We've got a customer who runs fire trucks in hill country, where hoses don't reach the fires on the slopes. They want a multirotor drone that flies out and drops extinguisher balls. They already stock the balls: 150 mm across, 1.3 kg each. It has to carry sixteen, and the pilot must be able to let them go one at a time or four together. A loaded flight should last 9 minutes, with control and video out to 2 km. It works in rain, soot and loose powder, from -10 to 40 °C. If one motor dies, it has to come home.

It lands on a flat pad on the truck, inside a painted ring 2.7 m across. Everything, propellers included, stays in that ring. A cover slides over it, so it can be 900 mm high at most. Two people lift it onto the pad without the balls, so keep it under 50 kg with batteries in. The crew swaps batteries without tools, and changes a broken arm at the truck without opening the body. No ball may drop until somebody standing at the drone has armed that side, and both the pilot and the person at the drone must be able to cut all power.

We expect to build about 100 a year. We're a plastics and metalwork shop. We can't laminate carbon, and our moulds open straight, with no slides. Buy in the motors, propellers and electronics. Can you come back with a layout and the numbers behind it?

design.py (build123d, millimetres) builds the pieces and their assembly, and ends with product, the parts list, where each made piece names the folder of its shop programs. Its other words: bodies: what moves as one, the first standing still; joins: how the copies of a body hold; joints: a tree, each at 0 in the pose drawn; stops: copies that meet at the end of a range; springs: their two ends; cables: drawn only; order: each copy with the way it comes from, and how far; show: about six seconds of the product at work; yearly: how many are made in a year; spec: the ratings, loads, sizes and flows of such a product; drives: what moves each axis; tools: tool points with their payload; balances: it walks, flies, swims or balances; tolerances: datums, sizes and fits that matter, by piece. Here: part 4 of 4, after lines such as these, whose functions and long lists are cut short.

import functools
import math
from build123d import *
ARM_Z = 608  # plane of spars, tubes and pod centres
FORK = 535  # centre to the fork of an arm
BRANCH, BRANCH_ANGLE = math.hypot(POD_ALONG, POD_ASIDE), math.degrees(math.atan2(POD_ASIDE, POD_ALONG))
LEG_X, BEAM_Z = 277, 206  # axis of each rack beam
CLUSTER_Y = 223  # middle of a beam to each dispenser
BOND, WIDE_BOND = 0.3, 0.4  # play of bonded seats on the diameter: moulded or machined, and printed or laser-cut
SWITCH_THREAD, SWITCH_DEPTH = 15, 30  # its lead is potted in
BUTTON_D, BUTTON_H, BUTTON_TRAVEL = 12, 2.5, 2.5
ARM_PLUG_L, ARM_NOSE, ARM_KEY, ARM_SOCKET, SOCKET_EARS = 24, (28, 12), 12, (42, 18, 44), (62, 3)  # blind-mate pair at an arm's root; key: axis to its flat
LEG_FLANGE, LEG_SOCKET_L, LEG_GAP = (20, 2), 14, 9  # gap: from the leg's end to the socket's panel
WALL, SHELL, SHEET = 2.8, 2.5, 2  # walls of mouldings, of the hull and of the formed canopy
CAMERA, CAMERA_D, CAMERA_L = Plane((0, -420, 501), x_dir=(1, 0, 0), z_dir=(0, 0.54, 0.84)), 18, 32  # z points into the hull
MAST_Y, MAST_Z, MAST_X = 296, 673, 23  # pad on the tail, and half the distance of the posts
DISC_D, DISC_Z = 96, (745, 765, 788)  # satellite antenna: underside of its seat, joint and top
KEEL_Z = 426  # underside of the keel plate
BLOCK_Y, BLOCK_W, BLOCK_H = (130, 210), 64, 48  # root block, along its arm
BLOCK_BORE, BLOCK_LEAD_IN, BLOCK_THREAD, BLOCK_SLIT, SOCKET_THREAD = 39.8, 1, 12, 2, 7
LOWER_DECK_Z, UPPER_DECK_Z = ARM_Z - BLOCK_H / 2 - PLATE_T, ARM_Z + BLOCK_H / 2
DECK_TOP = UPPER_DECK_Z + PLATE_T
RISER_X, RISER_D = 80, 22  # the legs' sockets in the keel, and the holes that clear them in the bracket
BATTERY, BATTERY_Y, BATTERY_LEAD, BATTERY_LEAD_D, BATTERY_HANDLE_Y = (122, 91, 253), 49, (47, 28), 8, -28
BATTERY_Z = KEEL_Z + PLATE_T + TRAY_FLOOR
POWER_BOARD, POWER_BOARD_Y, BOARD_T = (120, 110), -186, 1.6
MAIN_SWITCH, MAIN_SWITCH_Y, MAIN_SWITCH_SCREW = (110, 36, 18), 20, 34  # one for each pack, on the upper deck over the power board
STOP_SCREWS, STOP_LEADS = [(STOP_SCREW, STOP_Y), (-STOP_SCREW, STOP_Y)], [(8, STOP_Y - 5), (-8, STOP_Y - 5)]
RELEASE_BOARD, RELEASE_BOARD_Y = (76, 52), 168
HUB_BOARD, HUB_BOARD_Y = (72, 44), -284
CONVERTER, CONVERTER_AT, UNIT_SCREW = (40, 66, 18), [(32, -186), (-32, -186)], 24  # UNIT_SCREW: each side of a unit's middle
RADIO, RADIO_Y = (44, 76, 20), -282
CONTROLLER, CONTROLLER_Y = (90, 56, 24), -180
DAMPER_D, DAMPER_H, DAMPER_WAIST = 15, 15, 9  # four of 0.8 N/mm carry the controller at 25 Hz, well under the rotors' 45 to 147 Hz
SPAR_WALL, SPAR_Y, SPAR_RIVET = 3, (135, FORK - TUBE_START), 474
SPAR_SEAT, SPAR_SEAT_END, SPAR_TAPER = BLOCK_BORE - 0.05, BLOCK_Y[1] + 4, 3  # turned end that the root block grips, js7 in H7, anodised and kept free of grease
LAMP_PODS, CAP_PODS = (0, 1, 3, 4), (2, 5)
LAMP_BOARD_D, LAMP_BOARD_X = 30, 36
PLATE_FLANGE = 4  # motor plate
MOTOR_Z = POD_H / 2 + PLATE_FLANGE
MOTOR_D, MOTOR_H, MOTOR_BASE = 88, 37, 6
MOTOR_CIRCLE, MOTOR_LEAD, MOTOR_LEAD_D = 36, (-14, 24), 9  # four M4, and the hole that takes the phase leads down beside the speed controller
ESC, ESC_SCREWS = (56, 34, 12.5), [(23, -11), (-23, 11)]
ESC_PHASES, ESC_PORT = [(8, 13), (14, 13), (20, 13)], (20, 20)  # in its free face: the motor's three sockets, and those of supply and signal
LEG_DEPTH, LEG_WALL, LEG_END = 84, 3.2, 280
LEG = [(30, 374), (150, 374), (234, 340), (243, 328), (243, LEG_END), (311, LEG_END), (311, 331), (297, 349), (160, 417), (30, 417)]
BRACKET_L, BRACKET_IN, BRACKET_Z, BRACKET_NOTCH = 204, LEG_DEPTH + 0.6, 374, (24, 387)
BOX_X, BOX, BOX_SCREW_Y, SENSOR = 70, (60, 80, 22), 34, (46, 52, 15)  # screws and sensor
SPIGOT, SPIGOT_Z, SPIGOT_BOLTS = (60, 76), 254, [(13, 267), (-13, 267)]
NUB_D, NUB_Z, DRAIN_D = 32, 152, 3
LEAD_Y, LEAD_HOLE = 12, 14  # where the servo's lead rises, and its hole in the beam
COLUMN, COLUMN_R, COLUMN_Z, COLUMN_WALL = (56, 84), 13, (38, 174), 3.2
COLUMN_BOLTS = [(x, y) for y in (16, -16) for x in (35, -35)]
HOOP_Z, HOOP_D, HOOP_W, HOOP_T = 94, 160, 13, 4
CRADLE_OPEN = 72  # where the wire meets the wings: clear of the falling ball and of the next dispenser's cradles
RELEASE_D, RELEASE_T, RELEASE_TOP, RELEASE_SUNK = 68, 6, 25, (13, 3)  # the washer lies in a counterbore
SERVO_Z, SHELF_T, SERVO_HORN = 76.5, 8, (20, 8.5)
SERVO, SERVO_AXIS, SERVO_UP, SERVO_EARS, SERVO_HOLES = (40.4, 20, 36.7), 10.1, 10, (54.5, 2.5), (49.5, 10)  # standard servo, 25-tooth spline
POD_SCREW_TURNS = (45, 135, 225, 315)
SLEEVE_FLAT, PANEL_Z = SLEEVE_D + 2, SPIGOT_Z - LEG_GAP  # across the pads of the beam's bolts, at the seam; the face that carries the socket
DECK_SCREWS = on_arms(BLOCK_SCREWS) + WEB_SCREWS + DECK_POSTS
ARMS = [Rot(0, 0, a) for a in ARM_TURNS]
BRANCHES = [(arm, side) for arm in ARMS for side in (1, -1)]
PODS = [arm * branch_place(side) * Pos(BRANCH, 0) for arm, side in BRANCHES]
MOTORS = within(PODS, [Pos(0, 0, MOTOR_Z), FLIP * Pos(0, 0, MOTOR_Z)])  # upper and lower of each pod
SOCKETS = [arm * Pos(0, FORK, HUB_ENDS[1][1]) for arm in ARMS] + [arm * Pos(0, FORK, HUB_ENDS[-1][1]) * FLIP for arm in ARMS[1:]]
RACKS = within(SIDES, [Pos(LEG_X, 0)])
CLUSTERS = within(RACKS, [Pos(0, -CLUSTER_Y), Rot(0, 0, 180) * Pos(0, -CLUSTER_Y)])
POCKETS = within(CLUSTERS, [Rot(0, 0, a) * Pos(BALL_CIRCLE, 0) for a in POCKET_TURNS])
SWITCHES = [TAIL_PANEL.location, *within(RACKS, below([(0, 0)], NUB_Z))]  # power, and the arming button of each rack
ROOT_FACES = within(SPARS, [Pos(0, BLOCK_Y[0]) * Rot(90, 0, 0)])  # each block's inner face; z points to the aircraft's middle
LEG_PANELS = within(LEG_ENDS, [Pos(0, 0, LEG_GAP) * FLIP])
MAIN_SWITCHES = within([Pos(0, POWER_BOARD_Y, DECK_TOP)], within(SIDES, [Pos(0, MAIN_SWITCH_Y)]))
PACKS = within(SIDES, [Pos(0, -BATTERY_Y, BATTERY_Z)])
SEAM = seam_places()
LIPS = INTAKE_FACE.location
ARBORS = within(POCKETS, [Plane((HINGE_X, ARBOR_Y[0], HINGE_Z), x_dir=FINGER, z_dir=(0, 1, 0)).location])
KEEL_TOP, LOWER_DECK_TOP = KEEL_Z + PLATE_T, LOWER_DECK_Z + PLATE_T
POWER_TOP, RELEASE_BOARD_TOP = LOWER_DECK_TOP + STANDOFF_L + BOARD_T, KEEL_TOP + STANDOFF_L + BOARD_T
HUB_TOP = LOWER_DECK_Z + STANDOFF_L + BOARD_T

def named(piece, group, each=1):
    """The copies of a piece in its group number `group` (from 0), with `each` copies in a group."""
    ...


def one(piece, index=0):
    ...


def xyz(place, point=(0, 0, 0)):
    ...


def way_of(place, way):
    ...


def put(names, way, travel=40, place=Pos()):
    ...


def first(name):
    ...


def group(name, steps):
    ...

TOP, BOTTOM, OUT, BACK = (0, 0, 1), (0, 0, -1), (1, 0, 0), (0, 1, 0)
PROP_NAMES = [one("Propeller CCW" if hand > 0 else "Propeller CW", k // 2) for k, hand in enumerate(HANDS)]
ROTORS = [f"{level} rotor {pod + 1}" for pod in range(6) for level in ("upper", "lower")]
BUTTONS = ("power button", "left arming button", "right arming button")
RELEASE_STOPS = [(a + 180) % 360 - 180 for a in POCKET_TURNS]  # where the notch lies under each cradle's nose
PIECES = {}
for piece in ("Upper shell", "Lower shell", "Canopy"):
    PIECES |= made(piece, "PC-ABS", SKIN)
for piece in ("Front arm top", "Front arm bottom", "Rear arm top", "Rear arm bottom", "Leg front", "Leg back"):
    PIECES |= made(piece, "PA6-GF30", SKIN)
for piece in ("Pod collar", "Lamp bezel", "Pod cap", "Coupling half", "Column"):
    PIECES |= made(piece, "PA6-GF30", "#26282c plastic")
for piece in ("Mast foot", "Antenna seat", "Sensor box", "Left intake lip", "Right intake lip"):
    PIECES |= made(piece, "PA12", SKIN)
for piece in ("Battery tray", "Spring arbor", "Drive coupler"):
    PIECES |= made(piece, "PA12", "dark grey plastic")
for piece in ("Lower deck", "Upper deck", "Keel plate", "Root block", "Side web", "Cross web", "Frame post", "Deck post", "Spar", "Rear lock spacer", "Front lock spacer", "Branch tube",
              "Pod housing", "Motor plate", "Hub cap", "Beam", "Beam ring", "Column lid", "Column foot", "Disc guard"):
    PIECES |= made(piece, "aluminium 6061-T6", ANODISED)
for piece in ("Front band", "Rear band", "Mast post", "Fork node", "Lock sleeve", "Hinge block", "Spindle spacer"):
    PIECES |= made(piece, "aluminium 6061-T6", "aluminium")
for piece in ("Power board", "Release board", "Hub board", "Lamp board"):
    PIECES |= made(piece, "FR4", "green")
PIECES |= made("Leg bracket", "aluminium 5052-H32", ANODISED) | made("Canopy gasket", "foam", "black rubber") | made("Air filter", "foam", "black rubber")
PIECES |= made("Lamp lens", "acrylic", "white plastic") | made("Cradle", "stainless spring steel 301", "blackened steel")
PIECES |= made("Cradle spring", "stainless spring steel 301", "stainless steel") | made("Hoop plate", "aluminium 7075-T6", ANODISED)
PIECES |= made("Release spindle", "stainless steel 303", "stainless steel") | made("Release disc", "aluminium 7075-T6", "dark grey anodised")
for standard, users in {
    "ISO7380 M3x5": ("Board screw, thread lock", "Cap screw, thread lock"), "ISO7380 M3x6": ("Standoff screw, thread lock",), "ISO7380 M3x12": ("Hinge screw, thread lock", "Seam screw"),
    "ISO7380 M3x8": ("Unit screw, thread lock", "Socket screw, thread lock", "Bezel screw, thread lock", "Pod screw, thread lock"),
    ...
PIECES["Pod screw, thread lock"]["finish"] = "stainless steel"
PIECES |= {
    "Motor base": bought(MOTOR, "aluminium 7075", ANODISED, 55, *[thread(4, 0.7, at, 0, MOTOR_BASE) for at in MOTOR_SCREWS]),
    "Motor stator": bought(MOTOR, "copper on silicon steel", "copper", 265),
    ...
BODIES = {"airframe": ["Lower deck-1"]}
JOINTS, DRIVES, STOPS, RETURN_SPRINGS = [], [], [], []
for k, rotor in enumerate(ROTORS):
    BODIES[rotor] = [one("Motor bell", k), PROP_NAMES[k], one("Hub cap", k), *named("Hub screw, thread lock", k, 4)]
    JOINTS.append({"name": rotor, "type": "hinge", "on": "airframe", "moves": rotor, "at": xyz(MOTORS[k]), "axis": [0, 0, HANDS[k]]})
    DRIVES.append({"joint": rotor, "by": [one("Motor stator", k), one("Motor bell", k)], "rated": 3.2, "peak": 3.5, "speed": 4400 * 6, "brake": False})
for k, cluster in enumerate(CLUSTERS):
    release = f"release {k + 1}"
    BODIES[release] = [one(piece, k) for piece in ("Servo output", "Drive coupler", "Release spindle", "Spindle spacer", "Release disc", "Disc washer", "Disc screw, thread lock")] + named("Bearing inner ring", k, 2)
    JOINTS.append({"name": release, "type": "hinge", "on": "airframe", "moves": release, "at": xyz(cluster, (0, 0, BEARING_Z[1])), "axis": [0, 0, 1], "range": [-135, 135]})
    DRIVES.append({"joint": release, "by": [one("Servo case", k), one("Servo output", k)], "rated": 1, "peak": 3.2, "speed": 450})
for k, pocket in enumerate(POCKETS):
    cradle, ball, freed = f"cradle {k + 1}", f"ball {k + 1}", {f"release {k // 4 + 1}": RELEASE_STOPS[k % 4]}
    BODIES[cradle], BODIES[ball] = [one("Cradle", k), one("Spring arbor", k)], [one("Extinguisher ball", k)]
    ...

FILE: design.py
for k, button in enumerate(BUTTONS):
    BODIES[button] = [one("Switch button", k)]
    JOINTS.append({"name": button, "type": "slide", "on": "airframe", "moves": button, "at": xyz(SWITCHES[k], (0, 0, 2)), "axis": way_of(SWITCHES[k], BOTTOM), "range": [0, BUTTON_TRAVEL]})

ARM_TOPS, ARM_BOTTOMS, BANDS = ([one(f"Rear {piece}"), *named(f"Front {piece}", 0, 2)] for piece in ("arm top", "arm bottom", "band"))
LOCK_SPACERS, LOCK_BOLTS = ([one(f"Rear {piece}"), *named(f"Front {piece}", 0, 2)] for piece in ("lock spacer", "lock bolt, nylon patch"))
JOINS = [
    *[[nut, "Lower deck-1", "press"] for nut in named("Lock bolt nut", 0, 3) + named("Hub standoff", 0, 4)],
    *[[nut, "Keel plate-1", "press"] for nut in named("Keel nut", 0, 6)],
    *[[one("Stud retainer", k), one("Canopy stud", k), "press"] for k in range(4)],
    *[[one("Beam plug", k), one("Beam", k // 2), "press"] for k in range(4)],  # pushed in by hand, and held by its bent ribs
    *[[ring, one("Column foot", k), "press"] for k in range(4) for ring in named("Bearing outer ring", k, 2)],
    *[[one(piece, k), one(seat, k), "snap"] for k in range(4) for piece, seat in (("Grommet", "Column lid"), ("Snap ring", "Column foot"))],
    *[[one("Battery strap", k), other, "tie"] for k in range(2) for other in (one("Battery", k), "Battery tray-1")],  # closed by its own buckle
    # blind rivets, upset inside the node by their own mandrels
    *[[rivet, one("Fork node", k), "stake"] for k in range(3) for rivet in named("Spar rivet", k, 2) + named("Tube rivet", k, 4)],
    # contact adhesive
    ["Canopy gasket-1", "Upper shell-1", "glue"],
    # toughened epoxy, on unpainted and primed faces
    *[[piece, "Lower shell-1", "glue"] for piece in ("Nose camera-1", "Left intake lip-1", "Right intake lip-1")],
    ["Radar altimeter-1", "Sensor box-1", "glue"], ["Aiming camera-1", "Sensor box-2", "glue"],
    *[[spacer, "Upper shell-1", "glue"] for spacer in LOCK_SPACERS],
    *[[post, end, "glue"] for post in named("Mast post", 0, 2) for end in ("Mast foot-1", "Antenna seat-1")],
    *[[one("Spar", k), other, "glue"] for k in range(3) for other in (one("Fork node", k), one("Lock sleeve", k), one("Arm plug", k), ARM_TOPS[k], ARM_BOTTOMS[k], BANDS[k])],
    *[[top, bottom, "glue"] for top, bottom in zip(ARM_TOPS, ARM_BOTTOMS)],
    *[[one("Leg front", k), one("Leg back", k), "glue"] for k in range(2)],
    *[[one("Branch tube", k), other, "glue"] for k in range(6) for other in (one("Fork node", k // 2), ARM_TOPS[k // 2], ARM_BOTTOMS[k // 2], one("Pod housing", k), one("Pod collar", k))],
    *[[one("Spring arbor", k), one("Cradle", k), "glue"] for k in range(16)],
    *[[one(piece, k), one("Lamp bezel", k), "glue"] for k in range(4) for piece in ("Lamp board", "Lamp lens")],
]


# ---------------------------------------------------------------- order of assembly
def drive_steps(k):
    at = MOTORS[k]
    motor = [one("Motor base", k), one("Motor stator", k), *named("Motor bearing", k, 2), one("Motor bell", k)]
    return [
        group(f"drive {k + 1}", [first(one("Motor plate", k)), put(motor, TOP, 40, at), put(named("Motor screw, thread lock", k, 4), BOTTOM, 30, at),
                                 put(one("Speed controller", k), BOTTOM, 30, at), put(named("Controller screw, thread lock", k, 2), BOTTOM, 30, at)]),
        put(f"@drive {k + 1}", TOP, 40, at),
        *[put(screw, OUT, 20, at * Rot(0, 0, a)) for screw, a in zip(named("Pod screw, thread lock", k, 4), POD_SCREW_TURNS)],
    ]


def cover_steps(k):
    at = PODS[k]
    if k in CAP_PODS:
        n = CAP_PODS.index(k)
        return [put(one("Pod cap", n), OUT, 40, at), put(named("Cap screw, thread lock", n, 2), OUT, 20, at)]
    n = LAMP_PODS.index(k)
    return [group(f"lamp {n + 1}", [first(one("Lamp bezel", n)), put(one("Lamp board", n), OUT, 20, at), put(one("Lamp lens", n), OUT, 20, at)]),
            put(f"@lamp {n + 1}", OUT, 40, at), put(named("Bezel screw, thread lock", n, 2), OUT, 20, at)]


def pod_steps(k):
    at = PODS[k]
    return [
        put(one("Pod collar", k), OUT, 150, at), put(one("Pod housing", k), OUT, 100, at), *cover_steps(k),
        put(one("Plug screw", 2 * k), TOP), put(one("Plug screw", 2 * k + 1), BOTTOM), *drive_steps(2 * k), *drive_steps(2 * k + 1),
    ]


def arm_steps(k):
    """The arm's harness is drawn in through the open skeleton, before the plug is bonded; the finished arm plugs in, and comes off by one bolt."""
    at, rivets = ARMS[k], named("Spar rivet", k, 2) + named("Tube rivet", k, 4)
    socket = lambda n: [put(one("Antenna socket", n), BOTTOM, 80, SOCKETS[n]), put(one("Antenna nut", n), TOP, 20, SOCKETS[n])]
    skeleton = [first(one("Fork node", k)), put(one("Spar", k), (0, -1, 0), 70, at), *[put(one("Branch tube", n), OUT, 70, PODS[n]) for n in (2 * k, 2 * k + 1)],
                put(one("Lock sleeve", k), TOP, 50), put(one("Arm plug", k), (0, -1, 0), 40, at)]
    return [
        group(f"arm {k + 1}", [first(ARM_BOTTOMS[k]), *(socket(k + 2) if k else []), group(f"skeleton {k + 1}", skeleton), put(f"@skeleton {k + 1}", TOP, 50),
                               group(f"arm top {k + 1}", [first(ARM_TOPS[k]), *socket(k)]), put(f"@arm top {k + 1}", TOP, 50), put(rivets[::2], TOP, 30), put(rivets[1::2], BOTTOM, 60),
                               put(BANDS[k], (0, -1, 0), 220, at), *pod_steps(2 * k), *pod_steps(2 * k + 1)]),
        put(f"@arm {k + 1}", BACK, 220, at), put(LOCK_BOLTS[k], TOP, 140),
    ]


def cradle_steps(k):
    """The spring is threaded on over the wire's finger; the arbor slides into it from outside, and its slot passes the bow."""
    wire, arbor, spring = (one(piece, k) for piece in ("Cradle", "Spring arbor", "Cradle spring"))
    sprung = [first(wire), {"put": [spring], "along": wire}, put(arbor, TOP, 70, ARBORS[k])]
    return [group(f"sprung cradle {k + 1}", sprung), put(f"@sprung cradle {k + 1}", BOTTOM, 90)]


def dispenser_steps(k):
    """The lid goes on the beam first, and the loom's tail is drawn down through its grommet; the servo is plugged to that as the column comes up."""
    rings = lambda n: [one("Bearing outer ring", 2 * k + n), one("Bearing inner ring", 2 * k + n)]
    return [
        group(f"lid {k + 1}", [first(one("Column lid", k)), put(one("Grommet", k), TOP, 20), put(named("Beam ring", k, 2), TOP, 20), put(named("Ring screw, thread lock", k, 4), BOTTOM, 20)]),
        put(f"@lid {k + 1}", (0, -1, 0), 130, CLUSTERS[k]), put(one("Beam plug", k), (0, -1, 0), 20, CLUSTERS[k]),
        group(f"dispenser {k + 1}", [
            first(one("Column", k)), put([one("Servo case", k), one("Servo output", k)], TOP, 140), put(named("Servo screw", k, 4), TOP, 130),
            group(f"foot {k + 1}", [first(one("Column foot", k)), put(rings(0), TOP, 20), put(rings(1), TOP, 20), put(one("Snap ring", k), TOP, 20), put(one("Release spindle", k), TOP, 30),
                                    put(one("Drive coupler", k), TOP, 20), put(one("Spindle spacer", k), BOTTOM, 20)]),
            put(one("Hoop plate", k), BOTTOM, 70), put(f"@foot {k + 1}", BOTTOM, 40), put(named("Foot screw", k, 4), BOTTOM, 30), put(named("Ground pad", k, 2), BOTTOM, 20),
            *[step for n in range(4 * k, 4 * k + 4) for step in cradle_steps(n)], put(named("Hinge block", k, 4), BOTTOM, 80), put(named("Hinge screw, thread lock", k, 8), TOP, 30),
            put(one("Release disc", k), BOTTOM, 20), put(one("Disc washer", k), BOTTOM, 20), put(one("Disc screw, thread lock", k), BOTTOM, 20),
            put(one("Disc guard", k), BOTTOM, 40), put(named("Guard screw, thread lock", k, 2), BOTTOM, 40)]),
        put(f"@dispenser {k + 1}", BOTTOM, 40), put(named("Column bolt", k, 4), TOP, 100),
        *[{"put": [nut], "path": [[0, 0, -20], way_of(CLUSTERS[k], (math.copysign(200, x), 0, 0))]} for nut, (x, _) in zip(named("Column nut", k, 4), COLUMN_BOLTS)],
    ]


def switch_steps(k):
    return [put([one("Switch body", k), one("Switch button", k)], TOP, 40, SWITCHES[k]), put(one("Switch nut", k), BOTTOM, 40, SWITCHES[k])]


def socket_steps(k):
    return [put(one("Leg socket", k), TOP, 30, LEG_PANELS[k]), put(one("Socket nut", k), BOTTOM, 30, LEG_PANELS[k])]


def rack_steps(k):
    """Leg and rack are each wired aside, and plug in from below."""
    at, inward, forward = RACKS[k], (-1, 0, 0), (0, -1, 0)
    return [
        group(f"leg {k + 1}", [first(one("Leg front", k)), put(named("Leg plug", k, 2), BACK, 20, at), put(one("Leg back", k), BACK, 20, at)]),
        put(f"@leg {k + 1}", BOTTOM, 70), put(named("Leg bolt", k, 2), BACK, 110, at), put(named("Leg nut", k, 2), forward, 20, at),
        group(f"sensor {k + 1}", [first(one("Sensor box", k)), put(("Radar altimeter-1", "Aiming camera-1")[k], TOP, 30)]), put(f"@sensor {k + 1}", BOTTOM, 30), put(named("Box screw", k, 2), BOTTOM),
        group(f"rack {k + 1}", [
            first(one("Beam", k)), put(one("Coupling half", 2 * k), forward, 330, at),
            group(f"button {k + 1}", [first([one("Switch body", k + 1), one("Switch button", k + 1)]), switch_steps(k + 1)[1]]), put(f"@button {k + 1}", BACK, 40, at),
            group(f"rack socket {k + 1}", [first(one("Leg socket", 2 * k + 1)), socket_steps(2 * k + 1)[1]]), put(f"@rack socket {k + 1}", BACK, 40, at),
            put(one("Coupling half", 2 * k + 1), BACK, 330, at), *dispenser_steps(2 * k), *dispenser_steps(2 * k + 1), put(named("Beam bolt", k, 6), OUT, 70, at), put(named("Beam nut", k, 6), inward, 20, at)]),
        put(f"@rack {k + 1}", BOTTOM, 60), put(named("Coupling bolt", k, 2), BACK, 110, at), put(named("Coupling nut", k, 2), forward, 20, at),
    ]


def load_step(k):
    """With the disc at home, a ball is laid in from above, past the column's lid."""
    return {"put": [one("Extinguisher ball", k)], "path": [[0, 0, 45], way_of(POCKETS[k], (40, 0, 50)), [math.copysign(60, way_of(POCKETS[k], OUT)[0]), 0, 0]]}


# The open frame is wired completely, from socket to socket, before the shells close it; the steps name pieces only
ORDER = [
    first("Lower deck-1"), put(named("Lock bolt nut", 0, 3), BOTTOM), put(named("Hub standoff", 0, 4), BOTTOM),
    *[step for k, face in enumerate(ROOT_FACES) for step in (
        group(f"root {k + 1}", [first(one("Root block", k)), put(one("Arm socket", k), TOP, 30, face), put(named("Socket screw, thread lock", k, 2), TOP, 30, face)]), put(f"@root {k + 1}", TOP, 60))],
    put(named("Side web", 0, 2) + named("Cross web", 0, 2) + named("Deck post", 0, 2), TOP, 60), put(named("Deck screw, thread lock", 0, len(DECK_SCREWS)), BOTTOM),
    put(["Servo converter-1", "Avionics converter-1", "Radio-1"], BOTTOM), put(named("Unit screw, thread lock", 0, 6), TOP),
    put(named("Standoff", 0, 4), TOP), put(named("Standoff screw, thread lock", 0, 4), BOTTOM), put(["Power board-1", "Hub board-1"], TOP, 60),
    put(named("Board screw, thread lock", 0, 4) + named("Board screw, thread lock", 2, 4), TOP),
    group("upper deck", [first("Upper deck-1"), put(named("Main switch", 0, 2) + ["Stop receiver-1"], TOP), put(named("Unit screw, thread lock", 0, 12)[6:], BOTTOM)]),
    put("@upper deck", TOP), put(named("Deck screw, thread lock", 1, len(DECK_SCREWS)), TOP),
    group("keel", [
        first("Keel plate-1"), put(named("Keel nut", 0, 6), TOP), *socket_steps(0), *socket_steps(2),
        put(named("Standoff", 1, 4), TOP), put(named("Standoff screw, thread lock", 1, 4), BOTTOM), put("Release board-1", TOP), put(named("Board screw, thread lock", 1, 4), TOP),
        group("controller", [first("Flight controller-1"), put(named("Damper", 0, 4), BOTTOM)]), put("@controller", TOP), put(named("Damper screw, thread lock", 0, 4), BOTTOM),
        put("Battery tray-1", TOP), put(named("Tray screw", 0, 4), BOTTOM), put(named("Frame post", 0, 8), TOP), put(named("Post screw, thread lock", 0, 4), BOTTOM),
        put("Leg bracket-1", BOTTOM), put(named("Bracket screw, thread lock", 0, 4), BOTTOM, 80)]),
    put("@keel", BOTTOM, 100), put(named("Post bolt, thread lock", 0, 8), TOP, 80),
    group("top", [
        first("Upper shell-1"), put(named("Stud receptacle", 0, 4), TOP, 60), put(named("Receptacle nut", 0, 4), BOTTOM, 100), put("Canopy gasket-1", TOP, 60),
        put("Mast foot-1", TOP), put(named("Mast screw", 0, 2), TOP, 70), put(named("Mast washer", 0, 2), BOTTOM, 120), put(named("Mast nut", 0, 2), BOTTOM, 120), put(named("Mast post", 0, 2), TOP, 60),
        group("antenna", [first("Antenna seat-1"), put("Satellite antenna-1", TOP), put(named("Antenna screw, nylon patch", 0, 2), BOTTOM)]), put("@antenna", TOP)]),
    put("@top", TOP, 200), put(LOCK_SPACERS, TOP, 70),
    group("belly", [
        first("Lower shell-1"), put("Nose camera-1", BOTTOM, 50, CAMERA.location), *switch_steps(0), *[put(one("Well nut", k), TOP, 20, at) for k, at in enumerate(SEAM)],
        put(["Left intake lip-1", "Right intake lip-1"], TOP, 30, LIPS), put(named("Air filter", 0, 2), TOP, 30, LIPS)]),
    put("@belly", BOTTOM, 240), put(named("Belly limiter", 0, 6), BOTTOM), put(named("Belly screw, nylon patch", 0, 6), BOTTOM), *[put(one("Seam screw", k), TOP, 20, at) for k, at in enumerate(SEAM)],
    *arm_steps(0), *arm_steps(1), *arm_steps(2), put(named("Stub antenna", 0, 3), TOP), put(named("Rod antenna", 0, 2), BOTTOM),
    *rack_steps(0), *rack_steps(1),
    put(PROP_NAMES[::2], TOP), *[{"put": [prop], "path": [[0, 0, -40], way_of(pod, (400, 0, 0))]} for prop, pod in zip(PROP_NAMES[1::2], PODS)],
    *[step for level, way in enumerate((TOP, BOTTOM)) for step in (
        put(named("Hub cap", 0, 12)[level::2], way), put([screw for k in range(level, 12, 2) for screw in named("Hub screw, thread lock", k, 4)], way))],
    put(named("Battery", 0, 2), TOP, 260), {"put": named("Battery strap", 0, 2), "in_place": "tied"},
    group("canopy", [first("Canopy-1"), put(named("Canopy stud", 0, 4), TOP, 60), put(named("Stud retainer", 0, 4), BOTTOM, 20)]), put("@canopy", TOP, 110),
    *map(load_step, range(16)),
]


# ---------------------------------------------------------------- cables
POD_PLUGS, PLUG_PITCH, PLUG_AT = (32, 0, -32), 10.9, (POWER_BOARD[0] / 2, POWER_TOP + 5)  # XT90 plugs along each side of the power board
STUD_X, AUX_X = 14, 18  # battery studs, and the converters' plugs at the front edge
RELEASE_PLUGS = {"servo": [(8, -17), (22, -17)], "switch": (30, 2), "supply": (14, 16), "signal": (-14, 16)}
HUB_PLUGS = {"pod": [(19, 0), (19, 9), (19, -9)], "supply": (-8, 16), "controller": (8, 16), "radio": (0, -16)}  # pods: side, front and rear
HUB_INLET_H, HUB_INLET_BEND = 16.5, 10  # mated JST VH plug of the supply, and the room for its lead to bend above it
ESC_FACE, LINK_LOOP = MOTOR_Z - PLATE_FLANGE - ESC[2], 70  # the links between a pod's controllers have a loop in the tube, so that both can be plugged outside the pod
CONTROLLER_Z, UNIT_Z = KEEL_TOP + DAMPER_H + CONTROLLER[2] / 2, LOWER_DECK_Z - CONVERTER[2] / 2
CONTROLLER_SIDE, CONTROLLER_BACK, CONTROLLER_FRONT = CONTROLLER[0] / 2, CONTROLLER_Y + CONTROLLER[1] / 2, CONTROLLER_Y - CONTROLLER[1] / 2
RADIO_BACK, RADIO_FRONT = RADIO_Y + RADIO[0] / 2, RADIO_Y - RADIO[0] / 2
OUTLET_Y, LANES, KEEL_LANE = 122, (83, 90), 84  # of an arm's socket; x of the lanes outside the webs, for the rear and the front arms, and outside the posts
PLUG_BACK = LEG_WALL + WIDE_BOND + LEG_FLANGE[1]


def lead(d, colour, *corners):
    """A cable through corners, each rounded to a little over three diameters."""
    corners = [Vector(*p) for p in corners]
    points = [(corners[0], corners[1] - corners[0])]
    for before, corner, after in zip(corners, corners[1:], corners[2:]):
        back, on = (before - corner).normalized(), (after - corner).normalized()
        run = max(3.1 * d / math.tan(math.radians(back.get_angle(on)) / 2), d / 2)
        points += [(corner + back * run, -back), (corner + on * run, on)]
    points.append((corners[-1], corners[-1] - corners[-2]))
    return {"d": d, "finish": f"{colour} rubber", "through": [["airframe", [round(v, 2) for v in p], [round(v, 4) for v in way.normalized()]] for p, way in points]}


def along_spar(arm, aside, up):
    """From the fork node to the back of the arm's plug, beside the lock bolt's sleeve."""
    return [xyz(arm, (aside, FORK - 60, ARM_Z + up)), xyz(arm, (aside, SPAR_Y[0] + ARM_PLUG_L, ARM_Z + up))]


def from_pod(k, x, y, end, aside, up):
    """From a speed controller of pod k, along its tube and through the fork."""
    arm, side = BRANCHES[k]
    fork = (side * 0.7 * aside, FORK - 0.7 * aside * math.tan(math.radians(BRANCH_ANGLE / 2)), ARM_Z + up)
    return [xyz(PODS[k], (x, y, end * ESC_FACE)), xyz(PODS[k], (x, y, up)), xyz(PODS[k], (-2 * LINK_LOOP, y, up)), xyz(arm, fork), *along_spar(arm, side * aside, up)]


def from_socket(arm, hand, up):
    """From the side of an arm's socket to its lane, which runs forward; `hand` is the sign of that lane's x."""
    start, way = Vector(xyz(ARMS[arm], (hand * ARM_SOCKET[0] / 2, OUTLET_Y, ARM_Z + up))), Vector(way_of(ARMS[arm], OUT))
    return [tuple(start), tuple(start + way * ((hand * LANES[arm > 0] - start.X) / way.X))]


def phase_leads(motor):
    face, cables = -PLATE_FLANGE - ESC[2], []
    for k, socket in enumerate(ESC_PHASES):
        way = Vector(*MOTOR_LEAD) + Vector(2.1, 0).rotate(Axis.Z, 210 - 120 * k)
        cables.append(lead(3.5, "black", *[xyz(motor, (*at, z)) for at, z in (((way.X, way.Y), MOTOR_BASE + 3), ((way.X, way.Y), face - 11), (socket, face - 11), (socket, face))]))
    return cables


def pod_cables(k):
    arm, hand, at = k // 2, math.copysign(1, PODS[k].position.X), PODS[k]
    rank = 2 if k < 2 else int(abs(at.position.Y) > 1)  # side, front or rear pod
    lane, cables, loop = hand * LANES[arm > 0], [], ESC_FACE / 2
    link = lambda d, colour, x, y: lead(d, colour, *[xyz(at, (u, y, z)) for u, z in ((x, ESC_FACE), (x, loop), (-LINK_LOOP, loop), (-LINK_LOOP, -loop), (x, -loop), (x, -ESC_FACE))])
    for colour, pole, x in (("red", 1, -2), ("black", -1, 5)):
        y, up = POWER_BOARD_Y + POD_PLUGS[(1, 2, 0)[rank]] - pole * hand * PLUG_PITCH / 2, (-14, -1, -14)[rank] - 3.25 * pole * hand
        cables += [lead(6, colour, *from_pod(k, x, -8, 1, 8, 3.2 * pole)), link(4.2, colour, 6, 2.4 * pole),
                   lead(6, colour, *from_socket(arm, hand, up), (lane, y, ARM_Z + up), (hand * PLUG_AT[0], y, PLUG_AT[1]))]
    (x, y), up = HUB_PLUGS["pod"][rank], (13, 8.5, 8.5)[rank]
    cables += [lead(4, "grey", *from_pod(k, -2, -6.5, -1, 6.2, -9.8)), link(2.5, "grey", 2, 7),
               lead(4, "grey", *from_socket(arm, hand, up), (lane, HUB_BOARD_Y + y, ARM_Z + up), (hand * x, HUB_BOARD_Y + y, ARM_Z + up), (hand * x, HUB_BOARD_Y + y, HUB_TOP))]
    if k in LAMP_PODS:
        cables.append(lead(2.5, "white", xyz(at, (7, 6.5, ESC_FACE)), xyz(at, (7, 6.5, 0)), xyz(at, (LAMP_BOARD_X, 0, 0))))
    return cables + phase_leads(MOTORS[2 * k]) + phase_leads(MOTORS[2 * k + 1])


def antenna_cables(k):
    arm, rod_antenna = (0, 1, 2, 1, 2)[k], k > 2
    hand, aside, up = (-1 if arm == 1 else 1), (-6 if rod_antenna else 6), (17 if rod_antenna else 20.2)
    in_arm = lead(3, "black", xyz(SOCKETS[k], (0, 0, -WALL - 7)), xyz(ARMS[arm], (0, FORK, ARM_Z + (-3 if rod_antenna else 6))), *along_spar(ARMS[arm], aside, 10))
    start, lane, z = from_socket(arm, hand, up), hand * LANES[arm > 0], ARM_Z + up
    if rod_antenna:
        return [in_arm, lead(3, "black", *start, (lane, -230, z), (hand * 98, RADIO_Y, z), (hand * 98, RADIO_Y, UNIT_Z), (hand * RADIO[1] / 2, RADIO_Y, UNIT_Z))]
    x, y = (hand * 108, CONTROLLER_Y - 8) if arm else (100, CONTROLLER_Y - 16)
    return [in_arm, lead(3, "black", *start, (lane, -120, z), (x, y, z), (x, y, CONTROLLER_Z), (hand * CONTROLLER_SIDE, y, CONTROLLER_Z))]


def rack_cables(hand):
    """Three runs for each lead: in the rack, in the leg, and in the hull."""
    def runs(d, y, z, plug, *start):
        x, (u, v), roof = RISER_X + 2, plug, LEG[-1][1] - PLUG_BACK
        paths = [[*start, (LEG_X, y, PANEL_Z - LEG_SOCKET_L)], [(LEG_X, y, SPIGOT_Z + PLUG_BACK), (LEG_X, y, 300), (268, y, 331), (152, y, 400), (x, y, 400), (x, y, roof)],
                 [(x, y, KEEL_Z + LEG_SOCKET_L), (x, y, z), (KEEL_LANE, RELEASE_BOARD_Y + v, z), (u, RELEASE_BOARD_Y + v, z), (u, RELEASE_BOARD_Y + v, RELEASE_BOARD_TOP)]]
        return [lead(d, "black", *[(hand * a, b, c) for a, b, c in path]) for path in paths]

    servo_z, run = SERVO_Z + SERVO[2] - SERVO_UP - 4, BEAM_Z - 8
    cables = [cable for end, plug in zip((1, -1), RELEASE_PLUGS["servo"]) for cable in runs(
        3.5, 3.6 * end, 462 - 4 * end, plug, (LEG_X, end * (CLUSTER_Y - SERVO_AXIS), servo_z), (LEG_X, end * (CLUSTER_Y - 28), servo_z), (LEG_X, end * (CLUSTER_Y - LEAD_Y), 160), (LEG_X, end * (CLUSTER_Y - LEAD_Y), run), (LEG_X, 3.6 * end, run))]
    cables += runs(3, 0, 462, RELEASE_PLUGS["switch"], (LEG_X, 0, NUB_Z + SWITCH_DEPTH))
    x, y = hand * (RISER_X - 3), CONTROLLER_Y + 12
    ends = [(x, y, CONTROLLER_Z), (CONTROLLER_SIDE, y, CONTROLLER_Z)] if hand > 0 else [(-KEEL_LANE, -135, 500), (-20, -238, 500), (-20, -238, UNIT_Z), (-20, RADIO_BACK, UNIT_Z)]
    return cables + [lead(4, "grey", (x, 0, BRACKET_Z - BOX[2] + 3 + SENSOR[2]), (x, 0, LEG[-1][1] - PLUG_BACK)),
                     lead(4, "grey", (x, 0, KEEL_Z + LEG_SOCKET_L), (x, 0, 474), (hand * KEEL_LANE, -28, 474), *ends)]


def battery_cables(k, pole):
    """A pack's lead to its main switch, and that switch's to the power board."""
    hand, colour, arch = (1, -1)[k], "red" if pole > 0 else "black", BATTERY_Z + BATTERY[2] + 34
    start, end = xyz(PACKS[k], (BATTERY_LEAD[0] + 5 * pole, BATTERY_LEAD[1], BATTERY[2] + 4)), xyz(MAIN_SWITCHES[k], (BATTERY_LEAD[0] - 3 + 5 * pole, 0, MAIN_SWITCH[2]))
    x, y = pole * STUD_X, POWER_BOARD_Y + hand * 4
    return [lead(BATTERY_LEAD_D, colour, start, (*start[:2], arch), (*end[:2], arch), end),
            lead(BATTERY_LEAD_D, colour, (x, y + hand * 5, DECK_TOP), (x, y + hand * 5, DECK_TOP - 8), (x, y, POWER_TOP + 8), (x, y, POWER_TOP))]


def to_release_board(plug, x, z):
    u, v = RELEASE_PLUGS[plug]
    return [(x, -132, z), (x, RELEASE_BOARD_Y + v, z), (u, RELEASE_BOARD_Y + v, z), (u, RELEASE_BOARD_Y + v, RELEASE_BOARD_TOP)]


def from_hub(plug, y, z=ARM_Z):
    """Up from a socket of the hub board to z, and over to y."""
    u, v = HUB_PLUGS[plug]
    return [(u, HUB_BOARD_Y + v, HUB_TOP), (u, HUB_BOARD_Y + v, z), (u, y, z)]


# Rails, and what hangs on them:
#   45.6 V, 290 A in a loaded hover, 320 A with one motor lost, 500 A for seconds: two packs in parallel, each by a 6 AWG pair (8 mm) through its own main switch to the studs of the power board.
#     Six XT90 plugs, each with an 8 AWG pair (6 mm, 90 A peak) through the arm's plug to a pod's upper speed controller, and 12 AWG links to the lower one.
#     Each 60 A controller drives its motor (45 A peak) by three phase leads; it brakes electrically and needs no encoder.
#     Two fused XT30 plugs feed the converters, and a fused lead the stop receiver. The main switches' electronic fuses cut off a short.
#   Stop: the main switches conduct only while their enable loop is shut. It runs through the power button, the radio's stop relay and the stop receiver's, so each cuts
#     all drives and converters; the relays do so from outside the rotors' reach. The switches then stay off until the button is pressed again.
#   7.4 V, 15 A: servo converter to the release board, which feeds the four servos (4 A stall each) through the plugs of legs and racks.
#     The arming button under each rack switches that rack's servo supply; without it no ball can drop.
#   12 V, 4 A: avionics converter to the hub board. That feeds the radio with its two cameras, and each pod's lamp, each through a fuse of its own,
#     and joins the flight controller's CAN pair to the six pods' signal leads.
#   5 V twice, 3 A each: avionics converter to the flight controller, which feeds the satellite antennas and the radar altimeter.
# The small plugs on the cables, the braided sleeves that guard them in holes and tubes, and the lacing that ties them to the frame are not drawn
CABLES = [
    *[cable for k in range(2) for pole in (1, -1) for cable in battery_cables(k, pole)],
    *[cable for k in range(6) for cable in pod_cables(k)],
    *[cable for k in range(5) for cable in antenna_cables(k)], *rack_cables(1), *rack_cables(-1),
    # enable loop: power button, both main switches, both stop relays; and the stop receiver's supply
    lead(3, "yellow", xyz(SWITCHES[0], (0, 0, -SWITCH_DEPTH)), xyz(SWITCHES[0], (0, 0, -SWITCH_DEPTH - 25)), (KEEL_LANE, 130, 520), (KEEL_LANE, -135, 520), (2, -247, 520), (2, -247, 625), (-1, -160, 625), (-1, -160, DECK_TOP)),
    lead(3, "yellow", (4, -172, DECK_TOP), (4, -172, 625), (4, -196, 625), (4, -196, DECK_TOP)),
    lead(3, "yellow", (*STOP_LEADS[0], DECK_TOP), (*STOP_LEADS[0], 625), (8, -160, 625), (8, -160, DECK_TOP)),
    lead(3, "red", (*STOP_LEADS[1], DECK_TOP), (*STOP_LEADS[1], POWER_TOP)),
    lead(3, "yellow", (-2, -210, DECK_TOP), (-2, -210, 624), (-2, -248, 624), (-2, -248, UNIT_Z), (-2, RADIO_BACK, UNIT_Z)),
    # converters
    *[lead(3.5, "red", (x, POWER_BOARD_Y - POWER_BOARD[1] / 2 + 7, POWER_TOP + 3), (x, -254, POWER_TOP + 3), (x, -254, UNIT_Z), (math.copysign(22, x), CONVERTER_AT[0][1] - CONVERTER[1] / 2, UNIT_Z)) for x in (AUX_X, -AUX_X)],
    lead(4, "red", (32, CONVERTER_AT[0][1] + CONVERTER[1] / 2, UNIT_Z), (32, -132, UNIT_Z), *to_release_board("supply", KEEL_LANE, 540)),
    lead(4, "red", (-32, CONVERTER_AT[1][1] + CONVERTER[1] / 2, UNIT_Z), (-32, -130, UNIT_Z), (-32, -130, CONTROLLER_Z), (-32, CONTROLLER_BACK, CONTROLLER_Z)),
    lead(3, "red", *from_hub("supply", -247, HUB_TOP + HUB_INLET_H + HUB_INLET_BEND), (-10, -247, UNIT_Z), (-30, -235, UNIT_Z), (-30, CONVERTER_AT[1][1] - CONVERTER[1] / 2, UNIT_Z)),
    # signals
    lead(3, "grey", *from_hub("controller", -247), (HUB_PLUGS["controller"][0], -247, CONTROLLER_Z), (HUB_PLUGS["controller"][0], CONTROLLER_FRONT, CONTROLLER_Z)),
    lead(3, "red", *from_hub("radio", -322), (0, -322, UNIT_Z), (0, RADIO_FRONT, UNIT_Z)),
    lead(4, "grey", (-20, CONTROLLER_BACK, CONTROLLER_Z), (-20, -132, CONTROLLER_Z), (-20, -132, 490), *to_release_board("signal", -KEEL_LANE, 490)),
    lead(4, "grey", (-MAST_X, MAST_Y, DISC_Z[1]), (-MAST_X, MAST_Y, 550), (-KEEL_LANE, 130, 535), (-KEEL_LANE, -130, 535), (-8, -130, 535), (-8, -130, CONTROLLER_Z), (-8, CONTROLLER_BACK, CONTROLLER_Z)),
    lead(3, "grey", (24, RADIO_BACK, UNIT_Z - 2), (24, -238, UNIT_Z - 2), (24, -238, CONTROLLER_Z), (24, CONTROLLER_FRONT, CONTROLLER_Z)),
    lead(3, "grey", xyz(CAMERA.location, (0, 0, CAMERA_L)), xyz(CAMERA.location, (0, 0, CAMERA_L + 30)), (12, -335, UNIT_Z), (12, RADIO_FRONT, UNIT_Z)),
]


def spin(turns):
    return dict.fromkeys(ROTORS, 360 * turns)

def drop(salvo, pocket):
    """Each disc brings its notch under one pocket; the ball pushes its cradle open and falls, and the notch waits until the spring has shut the cradle again."""
    pockets, turns = range(pocket + 1, 17, 4), 4 + 4 * salvo
    cradles = [f"cradle {k}" for k in pockets]
    moves = [{f"release {k + 1}": RELEASE_STOPS[pocket] for k in range(4)}, dict.fromkeys(cradles, CRADLE_OPEN), {f"ball {k}": 400 for k in pockets}, dict.fromkeys(cradles, 0)]
    return [{"move": spin(turns + k) | move, "seconds": 0.3 if k else 0.4, "steady": True} for k, move in enumerate(moves)]


SHOW = [
    {"move": dict.fromkeys(BUTTONS, BUTTON_TRAVEL), "seconds": 0.2}, {"light": True, "seconds": 0.2}, {"move": spin(3), "seconds": 1.2, "steady": True},
    *[step for salvo, pocket in enumerate((3, 2, 0, 1)) for step in drop(salvo, pocket)],
    {"move": spin(20) | {f"release {k + 1}": 0 for k in range(4)}, "seconds": 0.4, "steady": True},  # the discs go home, ready for loading
]

product = {
    "name": "Firefighting multirotor drone with extinguisher balls",
    "yearly": 100,
    "pieces": PIECES,
    "bodies": BODIES,
    "joins": JOINS,
    "joints": JOINTS,
    "stops": STOPS,
    "springs": RETURN_SPRINGS,
    "drives": DRIVES,
    "tools": [{"on": one("Hoop plate", k), "at": xyz(cluster, (0, COLUMN[1] / 2 + 1, HOOP_Z)), "payload_kg": 5.2} for k, cluster in enumerate(CLUSTERS)],
    "balances": True,
    "cables": CABLES,
    "order": ORDER,
    "show": SHOW,
    "tolerances": {piece: {"features": [{"at": [0, BLOCK_Y[1] - 20, d / 2], "size": fit}]} for piece, d, fit in (("Root block", BLOCK_BORE, "H7"), ("Spar", SPAR_SEAT, "js7"))},
    "spec": {"grams": 45200, "volts": 45.6, "watts": 13300, "run_hours": 0.15, "use": "outdoor", "celsius": [-10, 40], "rpm": 4400,
             "loads": [{"in": shell, "bar": 0.003} for shell in ("Upper shell-1", "Lower shell-1", "Canopy-1")]  # the hull is vented: ram air at 22 m/s
             + [{"on": "Pod housing-1", "newtons": 200, "way": [0, 0, 1]}, {"on": "Cradle-1", "newtons": 26, "way": [0, 0, -1], "at": xyz(POCKETS[0], (0, 0, RELEASE_TOP))}]},  # a pod's full thrust, and a ball at 2 g
}
